**Hand-over after visit: pluggable fibre transceiver for network switches**

The customer builds access switches and needs a hot-pluggable SFP optical transceiver for singlemode links: 1.25 Gb/s, 1310 nm, 40 km, laser class 1. We expect 200,000 a year. It is a middle-priced product.

**What it fits**
- SFP cage to INF-8074i: 14 × 8.95 mm inside. The module's section is at most 13.55 × 8.55 mm without springs, and 47.5 mm long behind the cage mouth.
- The cage's sprung tongue has a triangular hole. The catch for it starts 2.5 mm behind the mouth, at most 2.65 mm wide and 0.65 mm proud.
- Host connector: 20 contacts at 0.8 mm, card edge 9.2 × 1.0 mm, its underside 2.25 mm above the module's. The module is open below for the last 10.4 mm.
- Duplex LC cords, IEC 61754-20, 6.25 mm apart.
- Neighbouring ports are at 16.25 mm pitch.

**Use**
- Swapped live, by hand, without tools. One finger releases it with 5 N at most, even with the cage's kick-out spring pushing 22 N.
- It must not release with a cord or the dust plug in.
- Latched, it holds a 90 N pull. Insertion takes at most 18 N, unlatched extraction 12.5 N. Whatever people pull on must also survive 12.5 N pressed down.
- In front of the cage: at most 15 mm long with the dust plug in, and 14 mm tall with the release shut.
- At most 25 g.
- 3.3 V, at most 1 W. Case 0 to 70 °C, no fan of its own.
- The case is earthed to the cage and must keep radio noise in.
- Type plate of at least 30 × 8 mm, readable on the bench. Blue marking for singlemode.

**The maker**
A maker of small optical modules with its own toolroom. Tools may have one side action at most. Assembly is at benches with soldering irons, screwdrivers and small presses.

---

**What the cage leaves me**

The standard fixes most of the outside, so I start there. I take a section of 13.5 × 8.5 mm and a length of 56.5 mm: 47.5 behind the cage mouth and a 9 mm nose in front. Three forces matter. A 90 N pull on the latched module goes through the catch. Up to 18 N of insertion force pushes the card edge forward. A hand pulls or presses the open release with 12.5 N.

For the housing I compare two cast half-shells with one casting inside a sheet sleeve. Cast walls of 0.85 mm on both sides would leave 13.5 − 1.7 = 11.8 mm for the board, and I would still need separate earthing springs. A 0.15 mm sleeve leaves 13.2 mm. The board can then be 12.6 mm wide and sit on the casting's rims, and the springs are cut from the sleeve itself. The sleeve wins.

The body is zinc, hot-chamber die cast, then plated with copper and nickel. Its thinnest walls, beside the host connector, are 0.6 mm. The 25 g limit allows zinc. With one side action per tool, the slide goes to the LC ports, which open forward. Everything else inside opens downward, so the board, optics and latch all go in from below.

**A catch that holds 90 N and lets go for one finger**

The cheapest catch would be a tooth folded from the sleeve. With 90 N at half its 0.65 mm height, a tooth 2.6 mm wide in 0.15 mm strip sees 90 × 0.325 / (2.6 × 0.15² / 6) = 3,000 MPa. That fails. A slider that lifts the cage's tongue would be strong enough, but the user would have to push it in while pulling the module out.

I choose a cast zinc rocker on two 1.5 mm pins under the nose. Its hook carries the pull into the pins, 45 N each. Bending at a pin's root is 45 × 0.95 / 0.331 = 129 MPa, against a yield of about 221 MPa. The middle of the hook's face is 0.28 mm above the pivot, so a pull turns the hook further into the cage.

The release is a bail of 0.8 mm spring wire, which also serves as the handle. Shut, its grip lies on top of the nose. It swings forward 100°. The wire's inner ends are bent 18° out of line, which gives a throw of 0.93 mm. As the bail opens they turn downward and press the rocker's front arm down 0.91 mm, about 4.5 mm from the pivot. The rocker tips about 11°, and the hook, 5.5 mm behind the pivot, rises about 1.05 mm. It needs 0.65. With 22 N on the hook I estimate that play costs 0.25 mm of this, which leaves about 0.8.

The effort is small. Friction at the hook is 0.2 × 22 = 4.4 N, and the 22 N itself pulls 0.28 mm above the pivot. Together they become (4.4 × 5.5 + 22 × 0.28) / 4.5 = 6.7 N at the cranks, and 6.7 × 0.93 / 10 = 0.6 N at the grip. The detent dominates: a nub on each side of the nose makes each arm spring out 0.2 mm. I estimate 3 N there.

Open, the bail's arms rest on a sloped ledge of each front lug, and the grip is nearly in line with the pivot. Pressed down with 12.5 N, each wire sees 12.5 × 8.7 / 2 = 54 N·mm, or about 1,080 MPa. That suits only spring-hard wire.

**One strip for earth, shield and return spring**

The cover is 0.15 mm stainless spring strip, stamped in a progressive die and folded round a mandrel with 0.9 mm inside radii. Twelve fingers, six on top and three a side, stand 0.46 mm proud. Over the sides that makes 14.4 mm in a 14 mm cage, so each side finger is squeezed 0.2 mm and presses with about 3 × 190,000 × 0.00035 × 0.21 / 3.8³ = 0.8 N.

The top row reaches only 8.96 mm, which hardly touches an 8.95 mm cage. Two longer fingers in the floor therefore push the module up. Top and floor fingers together span 9.4 mm. Pressed flat, a floor finger is strained 3 × 0.15 × 0.415 / (2 × 3.84²) = 0.63 %.

A tongue at the cover's front runs under the nose and returns the rocker, which saves a separate spring. The cover slides on from the rear. A lance on each side is then pressed down a ramp in the casting, which draws the cover against the nose. Lips on top hook over the flanks of two grooves.

**Light and circuit**

I buy the transmitter and receiver as sealed units with LC barrels. I ask for −5 dBm launched and −24 dBm sensitivity, which gives 19 dB. Forty kilometres at 0.35 dB/km takes 14, so 5 dB remain for connectors and ageing.

A cord's spring pushes each unit's collar back against a saddle in the body. A cast zinc retainer squeezes both necks from below, so cord movement does not reach the soldered leads. It stops 0.15 mm short of the saddle, so its one M1.6 screw clamps the necks. At 0.06 N·m the screw pulls about 0.06 / (0.2 × 0.0016) = 190 N.

The board is 1.0 mm four-layer FR4. Its screw passes a 2.0 mm hole, which would let it shift 0.2 mm, so two cast posts in notches locate it to 0.05 mm and take the 18 N of insertion. Circuit ground stays apart from the case, and both bought units are ordered with insulated receptacles.

**Small pieces and the bench**

The grip sleeve is blue TPE tube, slid on the wire before bending. The dust plug is moulded EPDM. The label is die-cut polyester, 34 × 9.6 mm, in an opening in the cover's top.

The order at the bench:
1. Solder both optics to the board in a jig, and lay this unit into the upturned body.
2. Fit the retainer and its screw, then the board's screw.
3. Spring the bail over its ledges into its slots, lay in the rocker, and stake all four bearings shut in one stroke.
4. Slide the cover on, and press in its lances and the tabs that meet the board's edges.
5. Calibrate, stick on the label, push in the dust plug.

**Against the brief**

- Section and length in the cage: met at nominal size, 13.5 × 8.5 and 47.5 mm. The section has only 0.05 mm to spare for casting and plating, so first parts must be gauged.
- Catch, card edge, open underside and LC spacing: met at nominal size, to the standards. The hook uses its full 0.65 mm, so it must be gauged too. The 20 contacts at 0.8 mm aren't on the drawn board yet and must be added.
- Port pitch: met. The bail is the widest thing in front of the cage at 14.0 mm, which leaves 2.25 mm to the next module.
- Front: met, 12.6 of 15 mm long with the plug and 12.1 of 14 mm tall.
- Mass: met, 19 of 25 g.
- 90 N latched: not shown yet. The 129 MPa at the rocker's pins leaves out their sharp root corners and zinc's softening at 70 °C. Both must be worked out, and a hot module pulled.
- Release under 5 N, also against 22 N: to be tested. I expect 3 to 4 N.
- Insertion 18 N, extraction 12.5 N: to be tested. The springs press with about 11 N in all, so they add some 2 N of friction to the connector's.
- 12.5 N pressed on the open bail: to be tested. I estimate 208 MPa at the lug's root, which is close to yield even cold, so the 0.88 mm front lug must be made thicker before tooling. The wire should bend from about 17 N.
- No release with plug or cord in: to be tested. The dust plug's head meets the bail's arms after about 11°, but only the friction of its beads keeps it from being pushed out. If that gives way, the plug needs a catch. A cord's latch lever stands in the way of the grip, which must be tried with the customer's cords.
- 1 W: not shown. I expect about 0.7 W in usual running, 0.16 W of it in the optics; the circuit's worst case must be added up. Case temperature, data rate, 40 km reach, laser class, live swapping and radio noise are to be tested.
- Type plate (34 × 9.6 mm for 30 × 8), blue marking, earthing through the side fingers and one side action per tool: met.
- Price and 200,000 a year: not costed. Tool life and bench time must be worked out.

I accept some weak spots. In a tall cage the top fingers press only lightly. The retainer stays open: it is near yield at its screw hole, so the torque must be controlled, and at 70 °C zinc creeps and the clamp slackens. It needs a stronger section, or steel. The staked bearings cannot be reopened for repair. The housing is not sealed; only the optical cans are.

design.py (build123d, millimetres) builds the pieces and their assembly, and ends with product, the parts list, where each made piece names the folder of its shop programs. Its other words: bodies: what moves as one, the first standing still; joins: how the copies of a body hold; joints: a tree, each at 0 in the pose drawn; after: joints that move first; holds_by: the pair that keeps a setting, or hand, or load; flexible: thin and springy; stops: copies that meet at the end of a range; followers: pushed along until they touch; springs: their two ends; order: each copy with the way it comes from, and how far; show: about six seconds of the product at work; stands: false if it is held, hung or bolted down; mounted: what a wall, door or bench holds; set: formed after fitting; comes_out: pulls right out; bends: pressed aside as the other moves; part_of: the larger machine; in_place: wound, tied or threaded where it sits; yearly: how many are made in a year; spec: the ratings, loads, sizes and flows of such a product; tools: tool points with their payload.

FILE: design.py
"""SFP singlemode transceiver. In each piece x runs back from the nose, y across and z up from the underside."""
from math import cos, radians, tan

from build123d import *


# SFP module, INF-8074i
WIDTH, HEIGHT, STOP, REAR = 13.5, 8.5, 9, 56.5
FLOOR_END, OPEN_W = REAR - 10.4, 11.9  # open underneath for the host's connector
HOOK_X, HOOK_L, HOOK_W, HOOK_H = STOP + 2.5, 2.6, 2.6, 0.65  # latch post
CARD_Z, CARD_T, CARD_W, CARD_END, CARD_BEVEL = 2.25, 1, 9.2, REAR - 3.2, 0.25  # card edge

# LC duplex receptacle, IEC 61754-20
PITCH, CATCH_X, EAR_SLOT, LEVER_SLOT, WINDOW_L, WINDOW_W = 6.25, 4.4, 4.5, 2.9, 3.2, 4.85
PORT, PORT_END, PORT_DRAFT, AXIS_Z, CATCH_Z, LEVER_ROOT_Z = 4.65, 14.5, 0.25, 4.3, 7.65, 7.1  # square at the port's inner end
STUB_X, BARREL_X, BARREL_D, FERRULE_D = CATCH_X + 9.9, 10.3, 2.9, 1.25
PORT_YS = (PITCH / 2, -PITCH / 2)

# Cover
SHEET, BEND_R, SEAM, FIT, PLAY = 0.15, 0.9, 0.15, 0.05, 0.1
COVER_X, MID_R = STOP, BEND_R + SHEET / 2
FINGER_PITCH, FINGER_R, SLOT_W, SLOT_END = 1.75, 0.3, 0.5, 13.65
TOP_SLOTS = [i * FINGER_PITCH for i in range(4)]
SIDE_SLOTS = [HEIGHT / 2 + (i - 1.5) * FINGER_PITCH for i in range(4)]
VEE_X, FLANGE_X, FLANGE_Y = 17.1, 21, 5.5
NOTCH_X, NOTCH_W, NOTCH_Y = 31.5, 0.7, 5.65
LANCE_X, LANCE_L, LANCE_Z, LANCE_W, RELIEF = 37.3, 2.6, 5.3, 1.8, 0.3
TAB_X, TAB_W, TAB_Z, TAB_HOLE = 43.6, 1.4, 1.25, (3.8, 2.2, 0.8)
TONGUE_W, FLAP_W, SKIRT_Z, HOOK_PLAY = 6.2, 9, 1.15, 0.4
FLOOR_FINGER_Y, FLOOR_FINGER_W, FLOOR_HOLE_X = 4.2, 1.8, 17.8  # one on each side of the floor, behind the latch of the SFP cage
# Mid-lines of the formed strips, as (along, out of the face that carries them)
FINGER = [(SLOT_END, 0), (12.1, 0), (9.8, 0.5), (9.25, 0.3)]  # top and sides; the cage squeezes the side ones by 0.2
FLOOR_FINGER = [(23, 0), (22, 0), (19, 0.45), (18.2, 0.05)]  # presses the top fingers on the cage's roof: with them it spans 9.4, in a cage 8.95 high
LANCE = [(LANCE_X, 0), (LANCE_X + 0.4, 0), (LANCE_X + LANCE_L - 0.3, -0.55)]  # driven down a ramp of the body after fitting, which draws the cover against the nose
TAB = [(TAB_Z, 0), (TAB_Z + 0.4, 0), (CARD_Z + 0.7, -0.3)]  # pressed in after fitting, up to the board's edges
LIP_SLOPE = tan(radians(40))
LIP = [(NOTCH_Y, 0), (5.2, 0), (4.8, -0.4 * LIP_SLOPE)]  # hooks over the flank of the body's groove, no steeper than the strip bends
TONGUE = [(9.7, 0), (8.7, 0), (6.9, 1.85), (2.6, 1.6), (2, 1.8)]  # the rocker's return spring
FLAP = [(FLOOR_END - 1.3, 0), (FLOOR_END - SHEET / 2, 0), (FLOOR_END - SHEET / 2, -1.8)]  # shuts the floor's end

# Body
DRAFT, PARTING, BODY_END = 1, 7.4, 56.25
UNDER, TOP, HALF = SHEET + FIT, HEIGHT - SHEET, WIDTH / 2 - SHEET  # the cover is sprung on to the top and the sides
NOSE_W, NOSE_TOP, CHEEK_X, CHEEK_Z, KNEE_Z = 13.7, 8.7, 3.2, -1.8, 3.7
FRONT_L, FRONT_W, FRONT_TOP, STEP_Y, STEP_H = 2.1, 12.3, 7.1, 5.6, 1
PIP_X, PIP_END, PIP_W, PIP_H = 0.3, 1.65, 1.1, 0.3  # on the middle post
GROOVE_Y, GROOVE_D = 4.7, 0.4
ARROW_X, ARROW_L, ARROW_W, ARROW_H = 8.25, 0.8, 1, 0.1
ROOF_Z, WALL, RIM_Z, RIM_X, SADDLE_END = 7.3, 0.85, 6.2, 24, 17.7
VAULT_D, VAULT_Z, VAULT_END, POCKET_Y, WEB_Z = 6.1, 5.5, 22, 5.95, 3.9  # vaults over the cans, pockets for the lances
WELL_X, WELL_W, WELL_Z, CHEEK_Y = 10.1, 11, 3, 5.7
POST_X, POST_Y, POST_L, POST_W, POST_R = 40.6, 4.9, 1.6, 1, 0.45  # inner face and sizes at the board
SCREW_X, BOSS_D, THREAD_D, THREAD_L, TAP_DRILL, DRILL_L = 35.5, 3.4, 1.6, 3.55, 1.25, 4.1

# Bail and rocker
WIRE, WIRE_R, BAIL_X, GRIP_X, GRIP_D, GRIP_L, GRIP_BORE = 0.8, 1, 1.35, 3.7, 1.6, 8, 0.7
BAIL_Y, BAIL_Z, GRIP_Z = FRONT_W / 2 + FIT + WIRE / 2, UNDER - FIT - WIRE / 2, NOSE_TOP + GRIP_D / 2
CRANK_Y, CRANK_TIP, CRANK_ANGLE, SWING, RUN = 3.3, 0.45, 18, 100, 0.15
NUB_Z, NUB_L, NUB = 5, 1, [(0, 0), (0.7, 0.25), (0.9, 0.25), (1.3, 0)]  # detent: each arm springs 0.2 to pass it, about 3 N at the grip
LUG_YS, LEDGE_Y, SAG = (3.9, 5.2), 6.75, radians(SWING - 90)
FRONT_LUG, LEDGE_Z = BAIL_X - (WIRE + RUN) / 2, BAIL_Z - BAIL_X * tan(SAG) - WIRE / 2 / cos(SAG)
PIVOT_X, PIN_D, PIN_L, LUG = 6, 1.5, 10, 1
ARM_W, ARM_TOP, HUB_X, HUB_TOP, PAD_W, PAD_T = 4.4, 1.45, 4.8, 0.1, 6.4, 0.85
HEEL_Y, WAIST_Y, GUSSET = PAD_W / 2 + 2 * PLAY, 5.8, 0.5  # the front lug is a buttress for its ledge, from the rocker's pad to the bend of the wire
PIVOT_Z, PAD_Z = UNDER - FIT - PIN_D / 2, BAIL_Z - WIRE / 2 + 0.02  # the tongue presses the pad on the cranks
BAIL_STAKE, PIN_STAKE = (0.4, 1.45, 0.65), (0.8, 3.8, 0.2)  # gap left between the lips, the punch's width and its depth

# Optical subassemblies and board
COLLAR_X, COLLAR_D, NECK_D, CAN_X, CAN_END = 13.2, 4, 3, 18.3, 21.5
LEAD_D, LEAD_END, TX_LEADS, RX_LEADS = 0.45, 24.6, (0.55, 1.65), (0.95, 1.85, 0)
BOARD_X, BOARD_W, NECK_X, BOARD_TOP, SCREW_HOLE = 22.3, 12.6, 44.6, CARD_Z + CARD_T, 2
CLAMP_X, CLAMP_Z, CLAMP_GAP, CLAMP_HOLE, HEAD_ROOM = (PORT_END + SADDLE_END) / 2, 1.6, 0.15, 1.8, 3.6
RETAINER_W, RETAINER_Z = WELL_W - 2 * PLAY, UNDER + PLAY
SEAT_D = NECK_D + 2 * FIT  # in saddle and retainer: each neck bears on the bottom of its seat and clears the plated flanks

# Label and dust plug
LABEL_X, LABEL, LABEL_R = 37.4, (34, 9.6, 0.1), 1.1
HEAD_X, HEAD_Z, HEAD, PRONG = -2, 3.2, (3.2, 13.6, 7), 4.5
BEAD_X, BEAD_D, BEAD_L, BEAD_H, SOCKET_L = 8.8, 1.2, 3, 0.3, 6

FOOT, STANDING = (Align.CENTER, Align.CENTER, Align.MIN), (Align.CENTER, Align.MIN)


def span(x0, x1, width, y=0, mode=Mode.ADD):
    """A rectangle from x0 to x1, about y."""
    with Locations(((x0 + x1) / 2, y)):
        Rectangle(x1 - x0, width, mode=mode)


def strip(points):
    """The section of a formed strip about its mid-line."""
    with BuildSketch() as section:
        with BuildLine():
            if len(points) > 2:
                FilletPolyline(*points, radius=MID_R)
            else:
                Line(*points)
        trace(line_width=SHEET)
    return section.sketch


def make_ports():
    """The room of both LC plugs: frame, latch ears and latch lever."""
    with BuildPart() as ports:
        for y in PORT_YS:
            with BuildSketch(Plane.YZ.offset(PORT_END)):
                with Locations((y, AXIS_Z)):
                    Rectangle(PORT, PORT)
            extrude(amount=-PORT_END, taper=-PORT_DRAFT)
            with BuildSketch(Plane.XY.offset(AXIS_Z)):
                span(0, CATCH_X, EAR_SLOT, y)
            extrude(amount=CATCH_Z - AXIS_Z)
            with BuildSketch(Plane.XZ.offset(-y)):
                Polygon((0, AXIS_Z), (COLLAR_X, AXIS_Z), (COLLAR_X, LEVER_ROOT_Z), (CATCH_X + WINDOW_L, CATCH_Z), (0, CATCH_Z), align=None)
            extrude(amount=LEVER_SLOT / 2, both=True)
    return ports.part


def make_windows():
    """The openings in the nose's top, behind and between the LC catches."""
    with BuildPart() as windows:
        with BuildSketch(Plane.XY.offset(AXIS_Z + PORT / 2)) as plan:
            for y in PORT_YS:
                span(CATCH_X, CATCH_X + WINDOW_L, WINDOW_W, y)
            fillet(plan.vertices().group_by(Axis.X)[-1], 0.3)
        extrude(amount=NOSE_TOP - AXIS_Z - PORT / 2)
        with BuildSketch(Plane.XY.offset(CATCH_Z)):
            for y in PORT_YS:
                span(FRONT_L, CATCH_X, LEVER_SLOT, y)
        extrude(amount=NOSE_TOP - CATCH_Z)
    return windows.part


def make_bearings(xs, ys, pivot, diameter, stake):
    """A block on each side under the nose, cast with a slot. With the pivot in it, a punch stakes a lip from each wall and shuts it."""
    with BuildPart() as bearings:
        with BuildSketch(Plane.XZ.offset(ys[0])):
            span(*xs, UNDER - CHEEK_Z, (UNDER + CHEEK_Z) / 2)
            with Locations(pivot):
                Rectangle(diameter + RUN, HEIGHT, align=STANDING if stake else Align.CENTER, mode=Mode.SUBTRACT)
                Circle((diameter + RUN) / 2, mode=Mode.SUBTRACT)
            if stake:
                with Locations((pivot[0], CHEEK_Z)):
                    Rectangle(stake[0], UNDER - CHEEK_Z, align=STANDING, mode=Mode.SUBTRACT)
                    Rectangle(*stake[1:], align=STANDING, mode=Mode.SUBTRACT)
        extrude(amount=ys[1] - ys[0])
        mirror(about=Plane.XZ)
    return bearings.part


def make_body(bail_stake=BAIL_STAKE, pin_stake=PIN_STAKE):
    low, catch = HALF - (PARTING - UNDER) * tan(radians(DRAFT / 2)), LANCE[-1][0]
    with BuildPart() as body:
        # Trunk inside the cover, hollow from below
        with BuildSketch(Plane.YZ.offset(STOP - 1)) as section:
            Polygon((-low, UNDER), (low, UNDER), (HALF, PARTING), (HALF, TOP), (-HALF, TOP), (-HALF, PARTING), align=None)
            levels = section.vertices().group_by(Axis.Y)
            fillet(levels[0] + levels[-1], BEND_R)
        extrude(amount=BODY_END - STOP + 1)
        with BuildSketch(Plane.XY.offset(ROOF_Z)) as hollow:
            span(VAULT_END, BODY_END - WALL, 2 * (HALF - WALL))
            fillet(hollow.vertices(), 0.5)
        extrude(amount=-ROOF_Z, taper=-DRAFT, mode=Mode.SUBTRACT)
        fillet(body.edges().filter_by_position(Axis.Z, ROOF_Z - FIT, ROOF_Z + FIT), 0.3)
        with BuildSketch(Plane.XY.offset(ROOF_Z)):  # webs behind the lances' pockets
            span(LANCE_X - 1, POST_X, WALL, POCKET_Y - 0.25)
            mirror(about=Plane.XZ)
        extrude(amount=WEB_Z - ROOF_Z, taper=DRAFT)
        with BuildSketch(Plane.XZ):  # rims: short beside the cans, then down to the board, and behind it down to the edge of the cover's skirts
            Polygon((SADDLE_END - 0.1, 0), (SADDLE_END, VAULT_Z), (RIM_X - 1, VAULT_Z), (RIM_X, BOARD_TOP),
                    (LANCE_X - 0.5, BOARD_TOP), (LANCE_X - 0.4, WEB_Z), (catch + 0.3, WEB_Z), (catch + 0.4, BOARD_TOP),
                    (NECK_X + 0.3, BOARD_TOP), (NECK_X + 0.5, SKIRT_Z), (REAR, SKIRT_Z), (REAR, 0), align=None)
        extrude(amount=WIDTH, both=True, mode=Mode.SUBTRACT)
        with BuildSketch():  # room for the host's connector
            span(FLOOR_END, REAR, OPEN_W)
        extrude(amount=RIM_Z, taper=DRAFT / 2, mode=Mode.SUBTRACT)
        with BuildSketch(Plane.XY.offset(LANCE_Z + LANCE_W / 2 + RELIEF)):  # pockets, each with a ramp for its lance's tip
            Polygon((LANCE_X - 0.2, POCKET_Y), (catch - 0.06, POCKET_Y), (catch + 0.26, WIDTH / 2), (LANCE_X - 0.2, WIDTH / 2), align=None)
            mirror(about=Plane.XZ)
        extrude(amount=-LANCE_Z, mode=Mode.SUBTRACT)
        with BuildSketch(Plane.YZ.offset(FLANGE_X)) as groove:  # its outer flank fits the cover's lip
            flank = LIP[1][0] + 0.03
            Polygon((GROOVE_Y, TOP - GROOVE_D), (flank - GROOVE_D / LIP_SLOPE, TOP - GROOVE_D), (flank, TOP), (HALF, TOP), (HALF, HEIGHT), (GROOVE_Y, HEIGHT), align=None)
            fillet(groove.vertices().sort_by_distance((flank, TOP))[0], BEND_R)
            mirror(about=Plane.YZ)
        extrude(amount=REAR - FLANGE_X, mode=Mode.SUBTRACT)

        # Screw boss, and two posts that set the board both ways and carry the cover's floor
        with BuildSketch(Plane.XY.offset(BOARD_TOP)):
            with Locations((SCREW_X, 0)):
                Circle(BOSS_D / 2)
        extrude(amount=ROOF_Z - BOARD_TOP, taper=-2 * DRAFT)
        fillet(body.edges(Select.LAST).filter_by(GeomType.CIRCLE).sort_by(Axis.Z)[-1], 0.5)
        with Locations((SCREW_X, 0, BOARD_TOP)):
            Cylinder(THREAD_D / 2, THREAD_L, align=FOOT, mode=Mode.SUBTRACT)
            Cylinder(TAP_DRILL / 2, DRILL_L, align=FOOT, mode=Mode.SUBTRACT)
        with BuildSketch(Plane.XY.offset(BOARD_TOP)) as posts:
            span(POST_X - POST_L / 2, POST_X + POST_L / 2, POST_W, POST_Y + POST_W / 2)
            fillet(posts.vertices().group_by(Axis.Y)[0], POST_R)
            mirror(about=Plane.XZ)
        extrude(amount=ROOF_Z - BOARD_TOP, taper=-DRAFT)
        extrude(posts.sketch, amount=UNDER - BOARD_TOP, taper=DRAFT)

        # Nose with its cheeks, and its narrower front for the bail's arms
        with BuildSketch(Plane.XY.offset(PARTING)) as nose:
            span(FRONT_L, STOP, NOSE_W)
            fillet(nose.vertices().group_by(Axis.X)[-1], 0.3)
        extrude(amount=NOSE_TOP - PARTING, taper=DRAFT)
        fillet(body.faces().sort_by(Axis.Z)[-1].edges(), 0.15)
        extrude(nose.sketch, amount=CHEEK_Z - PARTING, taper=DRAFT / 2)
        with BuildSketch(Plane.XY.offset(UNDER)):
            span(0, STOP, 2 * CHEEK_Y)
        extrude(amount=CHEEK_Z - UNDER, mode=Mode.SUBTRACT)
        with BuildSketch(Plane.XZ):
            Polygon((0, CHEEK_Z), (CHEEK_X, CHEEK_Z), (CHEEK_X, UNDER), (FRONT_L, KNEE_Z), (0, KNEE_Z), align=None)
        extrude(amount=NOSE_W, both=True, mode=Mode.SUBTRACT)
        for width, z in ((2 * STEP_Y, UNDER), (FRONT_W, UNDER + STEP_H)):
            with BuildSketch(Plane.XY.offset(z)):
                span(0, CHEEK_X, width)
            extrude(amount=FRONT_TOP - z)
        with BuildSketch(Plane.XY.offset(FRONT_TOP)):
            span(PIP_X, PIP_END, PIP_W)
        extrude(amount=PIP_H)
        with BuildSketch(Plane.XY.offset(NUB_Z)):
            Polygon(*[(x, FRONT_W / 2 + rise) for x, rise in NUB[::-1]], align=None)
            mirror(about=Plane.XZ)
        extrude(amount=NUB_L)
        with BuildSketch(Plane.XY.offset(NOSE_TOP)):  # arrows: light out, light in
            for y, turn in zip(PORT_YS, (180, 0)):
                with Locations((ARROW_X, y)):
                    Polygon((ARROW_L / 2, 0), (-ARROW_L / 2, ARROW_W / 2), (-ARROW_L / 2, -ARROW_W / 2), rotation=turn, align=None)
        extrude(amount=ARROW_H)

        # Bearings of bail and rocker; the rocker's reach back to meet the cage
        add(make_bearings((0, 2 * BAIL_X - FRONT_LUG + LUG), LUG_YS, (BAIL_X, BAIL_Z), WIRE, bail_stake))
        add(make_bearings((PIVOT_X - PIN_D / 2 - LUG, STOP), (PAD_W / 2 + PLAY, CHEEK_Y), (PIVOT_X, PIVOT_Z), PIN_D, pin_stake))
        with BuildSketch(Plane.YZ):  # in front of the bail: takes its pull and stops its swing
            Polygon((LUG_YS[1], CHEEK_Z), (LEDGE_Y, CHEEK_Z), (LEDGE_Y, LEDGE_Z), (WAIST_Y + GUSSET, LEDGE_Z), (WAIST_Y, LEDGE_Z + GUSSET),
                    (WAIST_Y, UNDER + STEP_H), (LUG_YS[1], UNDER + STEP_H), align=None)
            mirror(about=Plane.YZ)
        extrude(amount=FRONT_LUG)
        with BuildSketch(*[Plane.XZ.offset(y) for y in (WAIST_Y, -LEDGE_Y)]):  # each ledge slopes with the open arm, which bears along it
            Polygon((0, LEDGE_Z), (FRONT_LUG, LEDGE_Z), (FRONT_LUG, LEDGE_Z + FRONT_LUG * tan(SAG)), align=None)
        extrude(amount=LEDGE_Y - WAIST_Y)
        with BuildSketch(Plane.XY.offset(CHEEK_Z)):  # heels, cut back for the cranks
            Polygon((0, HEEL_Y), (FRONT_LUG - (LUG_YS[0] - HEEL_Y) * tan(radians(CRANK_ANGLE)), HEEL_Y), (FRONT_LUG, LUG_YS[0]), (0, LUG_YS[0]), align=None)
            mirror(about=Plane.XZ)
        extrude(amount=UNDER - CHEEK_Z)

        # Ports, the wells that take the rocker, the barrels and the retainer from below, and the seats of the optics
        add([make_ports(), make_windows()], mode=Mode.SUBTRACT)
        for x0, x1, width, z in ((PIVOT_X, PORT_END, ARM_W + 2 * PLAY, WELL_Z), (WELL_X, PORT_END, WELL_W, WELL_Z), (PORT_END, CAN_X, WELL_W, AXIS_Z)):
            with BuildSketch(Plane.XY.offset(z)):
                span(x0, x1, width)
            extrude(amount=-z, mode=Mode.SUBTRACT)
        for x0, x1, diameter, z in ((PORT_END, SADDLE_END, SEAT_D, AXIS_Z - FIT), (SADDLE_END, VAULT_END + 1, VAULT_D, AXIS_Z)):
            with BuildSketch(Plane.YZ.offset(x0)):
                with Locations([(y, z) for y in PORT_YS]):
                    Circle(diameter / 2)
            extrude(amount=x1 - x0, mode=Mode.SUBTRACT)
        with Locations((CLAMP_X, 0, TOP)):
            Hole(THREAD_D / 2)
    return body.part


def hook_plan(play=0):
    """Corners of the latch post seen from below, or of its hole."""
    half = [(HOOK_X - play, HOOK_W / 2 + play), (HOOK_X + 0.5, HOOK_W / 2 + play), (HOOK_X + HOOK_L + play, 0.2 + play)]
    return [(x, -y) for x, y in half] + half[::-1]


def make_cover(lance=LANCE, tab=TAB):
    side, roof, floor = WIDTH / 2 - SHEET / 2, HEIGHT - SHEET / 2, SHEET / 2
    on_side = Plane((0, side, 0), x_dir=(1, 0, 0), z_dir=(0, -1, 0))
    with BuildPart() as cover:
        # One half of the sleeve
        with BuildSketch(Plane.YZ.offset(COVER_X)):
            add(strip([(0, floor), (side, floor), (side, roof), (SEAM / 2, roof)]))
        extrude(amount=REAR - COVER_X)
        for plane, slots in ((Plane.XY.offset(roof), TOP_SLOTS), (on_side, SIDE_SLOTS)):
            with BuildSketch(plane):
                span(STOP, SLOT_END - SLOT_W / 2, 3 * FINGER_PITCH + SLOT_W, (slots[0] + slots[-1]) / 2)
                with Locations([(SLOT_END - SLOT_W / 2, at) for at in slots]):
                    Circle(SLOT_W / 2)
            extrude(amount=SHEET, both=True, mode=Mode.SUBTRACT)
        with BuildSketch(Plane.XY.offset(roof)):  # opening for the label
            Polygon((VEE_X, 0), (REAR, 0), (REAR, NOTCH_Y), (NOTCH_X, NOTCH_Y), (NOTCH_X, FLANGE_Y), (FLANGE_X, FLANGE_Y), align=None)
            with Locations((NOTCH_X, NOTCH_Y - 0.5)):
                RectangleRounded(NOTCH_W, 1, 0.2)
        extrude(amount=SHEET, both=True, mode=Mode.SUBTRACT)
        with BuildSketch(on_side):
            span(LANCE_X, LANCE_X + LANCE_L, LANCE_W + 2 * RELIEF, LANCE_Z)
            with Locations((TAB_X, TAB_Z + TAB_HOLE[1] / 2)):
                RectangleRounded(*TAB_HOLE)
        extrude(amount=SHEET, both=True, mode=Mode.SUBTRACT)
        with BuildSketch():
            span(STOP, TONGUE[0][0], TONGUE_W + 2 * SLOT_W)
            span(FLOOR_HOLE_X, FLOOR_FINGER[0][0], FLOOR_FINGER_W + 2 * RELIEF, FLOOR_FINGER_Y)
            span(FLAP[0][0], FLOOR_END, FLAP_W + 2 * SLOT_W)
            span(FLOOR_END, REAR, WIDTH)
            Polygon(*hook_plan(HOOK_PLAY), align=None)
        extrude(amount=SKIRT_Z, mode=Mode.SUBTRACT)

        # Formed strips: origin, the ways along and out, the way across, and the width
        X, Y, Z, finger_w = Vector(1, 0, 0), Vector(0, 1, 0), Vector(0, 0, 1), FINGER_PITCH - SLOT_W
        lip_x = NOTCH_X + NOTCH_W / 2
        for points, origin, along, out, across in (
            *[(FINGER, (0, y + SLOT_W / 2, roof), X, Z, Y * finger_w) for y in TOP_SLOTS[:-1]],
            *[(FINGER, (0, side, z + SLOT_W / 2), X, Y, Z * finger_w) for z in SIDE_SLOTS[:-1]],
            (FLOOR_FINGER, (0, FLOOR_FINGER_Y - FLOOR_FINGER_W / 2, floor), X, -Z, Y * FLOOR_FINGER_W),
            (lance, (0, side, LANCE_Z - LANCE_W / 2), X, Y, Z * LANCE_W),
            (tab, (TAB_X - TAB_W / 2, side, 0), Z, Y, X * TAB_W),
            (LIP, (lip_x, 0, roof), Y, Z, X * (REAR - lip_x)),
            (TONGUE, (0, 0, floor), X, -Z, Y * TONGUE_W / 2),
            (FLAP, (0, 0, floor), X, -Z, Y * FLAP_W / 2),
        ):
            with BuildSketch(Plane(origin, x_dir=along, z_dir=along.cross(out))):
                add(strip(points))
            extrude(amount=across.length, dir=across.normalized())
            if points in (FINGER, FLOOR_FINGER):
                fillet(cover.edges(Select.LAST).filter_by(lambda edge: edge.length < 1.1 * SHEET).sort_by(Axis.X)[:2], FINGER_R)
        mirror(about=Plane.XZ)
    return cover.part

def bail_path():
    """Corners of the wire, from one cranked end over the grip to the other."""
    throw = (CRANK_Y - CRANK_TIP) * tan(radians(CRANK_ANGLE))
    half = [(BAIL_X - throw, CRANK_TIP, BAIL_Z), (BAIL_X, CRANK_Y, BAIL_Z), (BAIL_X, BAIL_Y, BAIL_Z), (BAIL_X, BAIL_Y, GRIP_Z), (GRIP_X, BAIL_Y, GRIP_Z)]
    return half + [(x, -y, z) for x, y, z in reversed(half)]


def wire_along(corners, diameter, radius):
    with BuildPart() as wire:
        with BuildLine() as path:
            FilletPolyline(*corners, radius=radius)
        with BuildSketch(Plane(corners[0], z_dir=Vector(corners[1]) - Vector(corners[0]))):
            Circle(diameter / 2)
        sweep(path=path.wire())
    return wire.part


def make_bail():
    return wire_along(bail_path(), WIRE, WIRE_R)


def make_grip_sleeve():
    with BuildPart() as sleeve:
        with BuildSketch(Plane.XZ):
            Circle(GRIP_D / 2)
            Circle(GRIP_BORE / 2, mode=Mode.SUBTRACT)
        extrude(amount=GRIP_L / 2, both=True)
    return sleeve.part


def make_latch_rocker():
    low, tip = PAD_Z - PAD_T, HOOK_X + HOOK_L
    with BuildPart() as rocker:
        with BuildSketch():
            Polygon(*hook_plan(), align=None)
        extrude(amount=ARM_TOP, both=True)
        with BuildSketch(Plane.XZ):  # ramp of the hook
            Polygon((HOOK_X, -HOOK_H), (HOOK_X + 0.8, -HOOK_H), (tip, UNDER - 0.1), (tip, HOOK_H), (HOOK_X, HOOK_H), align=None)
        extrude(amount=HOOK_W, both=True, mode=Mode.INTERSECT)
        with BuildSketch(Plane.XZ) as arm:  # steps up from the hub to lie inside the cover
            Polygon((HUB_X, low), (PIVOT_X + 0.6, low), (PIVOT_X + 2.2, UNDER), (tip + 0.2, UNDER), (tip + 0.2, ARM_TOP - 0.4), (HOOK_X, ARM_TOP),
                    (PIVOT_X + 1.5, ARM_TOP), (PIVOT_X + 0.3, HUB_TOP), (HUB_X, HUB_TOP), align=None)
            fillet(arm.vertices().filter_by_position(Axis.X, PIVOT_X, HOOK_X), 0.6)
        extrude(amount=ARM_W / 2, both=True, taper=DRAFT)
        with BuildSketch():  # its tip narrows to rise between the optics' collars
            Polygon((0, -7), (tip + 2.4, 0), (0, 7), align=None)
        extrude(amount=WELL_Z, both=True, mode=Mode.INTERSECT)
        with BuildSketch(Plane.XZ):  # pad between the bail's cranks and the cover's tongue
            Polygon((0, low), (PIVOT_X + 0.6, low), (PIVOT_X + 1, PIVOT_Z), (PIVOT_X + 0.3, HUB_TOP), (HUB_X, HUB_TOP), (HUB_X - 1, PAD_Z), (0, PAD_Z), align=None)
        extrude(amount=PAD_W / 2, both=True, taper=DRAFT)
        with BuildSketch(Plane.XZ):
            with Locations((PIVOT_X, PIVOT_Z)):
                Circle(PIN_D / 2)
        extrude(amount=PIN_L / 2, both=True)
    return rocker.part


def make_retainer():
    """A bridge under both necks. It stops short of the saddle, so its screw squeezes them."""
    with BuildPart() as retainer:
        with BuildSketch(Plane.XY.offset(CLAMP_Z)) as plan:
            span(PORT_END + FIT, SADDLE_END - FIT, RETAINER_W)
            fillet(plan.vertices(), 0.3)
        extrude(amount=AXIS_Z - CLAMP_GAP - CLAMP_Z, taper=DRAFT)
        with BuildSketch(Plane.XY.offset(CLAMP_Z)):  # feet beside the screw's head shut the wall down to the cover
            add(plan.sketch)
            span(PORT_END, SADDLE_END, HEAD_ROOM, mode=Mode.SUBTRACT)
        extrude(amount=RETAINER_Z - CLAMP_Z, taper=DRAFT)
        with BuildSketch(Plane.YZ.offset(PORT_END)):
            with Locations([(y, AXIS_Z + FIT) for y in PORT_YS]):
                Circle(SEAT_D / 2)
        extrude(amount=SADDLE_END - PORT_END, mode=Mode.SUBTRACT)
        with Locations((CLAMP_X, 0, AXIS_Z)):
            Hole(CLAMP_HOLE / 2)
    return retainer.part


def lead_row(leads):
    return sorted({way * lead for lead in leads for way in (1, -1)})


def make_optic(can_d, leads):
    """A bought subassembly about its own axis: LC barrel, collar, neck, insulating ring, can, and leads that are each cranked to give."""
    drop, ring = BOARD_TOP + LEAD_D / 2 - AXIS_Z, SADDLE_END + PLAY
    with BuildPart() as optic:
        with BuildSketch() as profile:
            Polygon((STUB_X, 0), (CAN_END, 0), (CAN_END, can_d / 2), (CAN_X, can_d / 2), (CAN_X, COLLAR_D / 2), (ring, COLLAR_D / 2),
                    (ring, NECK_D / 2), (PORT_END, NECK_D / 2), (PORT_END, COLLAR_D / 2), (COLLAR_X, COLLAR_D / 2), (COLLAR_X, BARREL_D / 2),
                    (BARREL_X, BARREL_D / 2), (BARREL_X, FERRULE_D / 2), (STUB_X, FERRULE_D / 2), align=None)
            rims = profile.vertices().filter_by_position(Axis.X, PORT_END, ring).group_by(Axis.Y)[-1]
            chamfer(profile.vertices().group_by(Axis.X)[0] + rims, 0.25)
        revolve(axis=Axis.X)
        for y in lead_row(leads):
            root = (y, -drop) if abs(y) == leads[0] else (leads[0] * y / leads[1], drop if y else 0)
            add(wire_along([(CAN_END - 0.1, *root), (CAN_END + 0.6, *root), (CAN_END + 1.5, y, drop), (LEAD_END, y, drop)], LEAD_D, 0.4))
    return optic.part


def make_transmitter():
    return make_optic(5.6, TX_LEADS)


def make_receiver():
    return make_optic(5.4, RX_LEADS)


def board_outline():
    with BuildSketch() as outline:
        span(BOARD_X, NECK_X, BOARD_W)
        span(NECK_X, CARD_END, CARD_W)
        with Locations([(POST_X, way * BOARD_W / 2) for way in (1, -1)]):
            RectangleRounded(POST_L + 2 * FIT, BOARD_W - 2 * (POST_Y - FIT), POST_R + FIT, mode=Mode.SUBTRACT)
        fillet(outline.vertices().filter_by_position(Axis.X, NECK_X - 0.1, NECK_X + 0.1), 0.5)
        chamfer(outline.vertices().group_by(Axis.X)[-1], 0.3)
    return outline.sketch


def make_board():
    with BuildPart() as board:
        with BuildSketch():
            add(board_outline())
            with Locations((SCREW_X, 0)):
                Circle(SCREW_HOLE / 2, mode=Mode.SUBTRACT)
        extrude(amount=CARD_T)
        chamfer(board.edges().filter_by(Axis.Y).group_by(Axis.X)[-1], CARD_BEVEL)
    return board.part


def make_screw(length):  # ISO 7045 M1.6
    with BuildPart() as screw:
        Cylinder(1.6, 1.3, align=FOOT)
        fillet(screw.edges().sort_by(Axis.Z)[-1], 0.6)
        with Locations((0, 0, -length)):
            Cylinder(THREAD_D / 2, length, align=FOOT)
    return screw.part


def make_label():
    with BuildPart() as label:
        with BuildSketch():
            RectangleRounded(LABEL[0], LABEL[1], LABEL_R)
        extrude(amount=LABEL[2])
    return label.part


def make_dust_plug():
    with BuildPart() as plug:
        with Locations((HEAD_X, 0, HEAD_Z)):
            Box(*HEAD)
        fillet(plug.edges().filter_by(Axis.X), 0.6)
        fillet(plug.faces().sort_by(Axis.X)[0].edges(), 0.4)
        with BuildSketch(Plane.YZ.offset(HEAD_X)):
            with Locations([(y, AXIS_Z) for y in PORT_YS]):
                RectangleRounded(PRONG, PRONG, 0.4)
        extrude(amount=COLLAR_X - HEAD_X)
        chamfer(plug.edges().group_by(Axis.X)[-1], 0.25)
        with Locations([(BEAD_X, y + way * ((PRONG - BEAD_D) / 2 + BEAD_H), AXIS_Z) for y in PORT_YS for way in (1, -1)]):  # friction beads
            Cylinder(BEAD_D / 2, BEAD_L)
        with BuildSketch(Plane.YZ.offset(COLLAR_X)):  # sockets that cap the barrels
            with Locations([(y, AXIS_Z) for y in PORT_YS]):
                Circle(BARREL_D / 2)
        extrude(amount=-SOCKET_L, mode=Mode.SUBTRACT)
    return plug.part


PLUG_OUT = 26  # clear of the bail's swing
POSE = Pos(0, 0, WIDTH / 2 + 0.46) * Rot(90, 0, 0)
OUT, BELOW, ABOVE, BEHIND, ACROSS = [-1, 0, 0], [0, 1, 0], [0, -1, 0], [1, 0, 0], [0, 0, -1]


def at(x, y, z):
    return list((POSE * Pos(x, y, z)).position)


if __name__ == "__main__":
    assembly = Compound(children=[
        POSE * make_body(),  # Body-1
        POSE * make_cover(),  # Cover-1
        POSE * make_bail(),  # Bail-1
        POSE * Pos(GRIP_X, 0, GRIP_Z) * make_grip_sleeve(),  # Grip sleeve-1
        POSE * make_latch_rocker(),  # Latch rocker-1
        POSE * make_retainer(),  # Retainer-1
        POSE * Pos(0, PORT_YS[0], AXIS_Z) * make_transmitter(),  # Transmitter-1
        POSE * Pos(0, PORT_YS[1], AXIS_Z) * make_receiver(),  # Receiver-1
        POSE * Pos(0, 0, CARD_Z) * make_board(),  # Board-1
        POSE * Pos(SCREW_X, 0, CARD_Z) * Rot(180, 0, 0) * make_screw(4),  # Board screw-1
        POSE * Pos(CLAMP_X, 0, CLAMP_Z) * Rot(180, 0, 0) * make_screw(6),  # Retainer screw-1
        POSE * Pos(LABEL_X, 0, TOP) * make_label(),  # Label-1
        POSE * make_dust_plug(),  # Dust plug-1
    ])

product = {
    "name": "SFP singlemode optical transceiver, 1.25 Gb/s",
    "yearly": 200000,
    "pieces": {
        "Body": {"folder": "body", "material": "zinc", "finish": "nickel", "set": True},
        "Cover": {"folder": "cover", "material": "stainless spring steel 301", "finish": "stainless steel", "flexible": True, "set": True},
        "Bail": {"folder": "bail", "material": "stainless spring steel 301", "finish": "stainless steel"},
        "Grip sleeve": {"folder": "grip_sleeve", "material": "TPE", "finish": "#3f78d0 plastic"},
        "Latch rocker": {"folder": "latch_rocker", "material": "zinc", "finish": "nickel"},
        "Retainer": {"folder": "retainer", "material": "zinc", "finish": "nickel"},
        "Transmitter": {"bought": "LC TOSA, 1310 nm DFB laser 0.06 W with monitor diode and ferrule stub, receptacle insulated from the can", "material": "stainless steel 304", "finish": "stainless steel", "grams": 0.9},
        "Receiver": {"bought": "LC ROSA, 1.25 Gb/s PIN diode with amplifier 3.3 V 0.1 W, receptacle insulated from the can", "material": "stainless steel 304", "finish": "stainless steel", "grams": 0.8},
        "Board": {"folder": "board", "material": "FR4", "finish": "green"},
        "Board screw": {"bought": "ISO7045 M1.6x4"},
        "Retainer screw": {"bought": "ISO7045 M1.6x6"},
        "Label": {"folder": "label", "material": "PET", "finish": "white plastic"},
        "Dust plug": {"folder": "dust_plug", "material": "rubber EPDM", "finish": "black rubber"},
    },
    "bodies": {"housing": ["Body-1"], "bail": ["Bail-1", "Grip sleeve-1"], "rocker": ["Latch rocker-1"], "plug": ["Dust plug-1"]},
    "joins": [["Cover-1", "Body-1", "stake"],  # a punch drives each lance in until its tip wedges on the casting
              ["Transmitter-1", "Retainer-1", "clamp"], ["Receiver-1", "Retainer-1", "clamp"],
              ["Grip sleeve-1", "Bail-1", "press"], ["Transmitter-1", "Board-1", "solder"], ["Receiver-1", "Board-1", "solder"], ["Label-1", "Body-1", "glue"]],
    "joints": [
        {"name": "plug", "type": "slide", "on": "housing", "moves": "plug", "at": at(0, 0, AXIS_Z), "axis": OUT, "range": [0, PLUG_OUT], "comes_out": True, "holds_by": ["Dust plug-1", "Body-1"]},
        {"name": "bail", "type": "hinge", "on": "housing", "moves": "bail", "at": at(BAIL_X, 0, BAIL_Z), "axis": ACROSS, "range": [0, SWING], "after": {"plug": PLUG_OUT}, "holds_by": ["Bail-1", "Body-1"]},
        {"name": "latch", "type": "hinge", "on": "housing", "moves": "rocker", "at": at(PIVOT_X, 0, PIVOT_Z), "axis": ACROSS, "range": [0, 14]},  # up to the roof of its well; the bail turns it 11
    ],
    "stops": [{"joint": "bail", "at": 0, "between": ["Grip sleeve-1", "Body-1"]}, {"joint": "bail", "at": SWING, "between": ["Bail-1", "Body-1"]}],
    "followers": [{"joint": "latch", "between": ["Latch rocker-1", "Bail-1"], "toward": -1}],
    "bends": [["Cover-1", "Latch rocker-1"]],
    "springs": [{"copy": "Cover-1", "from": ["housing", at(TONGUE[0][0], 0, SHEET / 2)], "to": ["rocker", at(TONGUE[-2][0], 0, PAD_Z - PAD_T)]}],  # only the cover's tongue is the spring
    "order": [
        {"put": ["Body-1"]},
        {"group": "engine", "steps": [{"put": ["Board-1"]}, {"put": ["Transmitter-1", "Receiver-1"], "from": ABOVE, "travel": 8}]},  # soldered in a jig that copies the seats and posts
        {"put": ["@engine"], "from": BELOW, "travel": 12},
        {"put": ["Retainer-1"], "from": BELOW, "travel": 8},
        {"put": ["Retainer screw-1"], "from": BELOW, "travel": 10},  # tightened to 0.06 N m, with both collars held back on the saddle
        {"put": ["Board screw-1"], "from": BELOW, "travel": 8},
        {"group": "handle", "steps": [{"put": ["Bail-1"]}, {"put": ["Grip sleeve-1"], "in_place": "threaded"}]},  # slid on the straight wire, before it is bent
        {"put": ["@handle"], "in_place": "opened"},  # its arms spring 0.6 apart each to pass the ledges
        {"put": ["Latch rocker-1"], "from": BELOW, "travel": 6},  # then one stroke stakes all four bearings
        {"put": ["Cover-1"], "from": BEHIND, "travel": 56},  # its floor tips the hook up until the hook drops into its hole
        {"put": ["Label-1"], "from": ABOVE, "travel": 5},
        {"put": ["Dust plug-1"], "from": OUT, "travel": 16},
    ],
    "show": [{"move": {"plug": PLUG_OUT}, "seconds": 1.5}, {"move": {"bail": SWING}, "seconds": 1.5}, {"move": {"bail": 0}, "seconds": 1.5}, {"move": {"plug": 0}, "seconds": 1.5}],
    "stands": False, "mounted": ["Cover-1"], "part_of": "network switch",
    "spec": {
        "mates": [["Cover-1", "SFP module"], ["Body-1", "LC adapter"]],
        "swap": {"pull": OUT, "grip": "Grip sleeve-1", "release": "bail", "tools": False},
        "volts": 3.3, "watts": 0.7, "celsius": [0, 70], "grams": 19,
        "work": [{"drive": "bail", "by": "finger", "out": "latch", "travel": 11}],
        "loads": [{"on": "Latch rocker-1", "newtons": 90, "way": BEHIND, "at": at(HOOK_X, 0, -HOOK_H / 2)},
                  {"on": "Board-1", "newtons": 18, "way": OUT, "at": at(CARD_END, 0, CARD_Z + CARD_T / 2)},
                  {"on": "Transmitter-1", "newtons": 6, "way": BEHIND, "at": at(STUB_X, PORT_YS[0], AXIS_Z)},
                  {"joint": "bail", "newtons": 12.5}],  # the open bail is the handle that pulls the module out of the SFP cage
    },
}
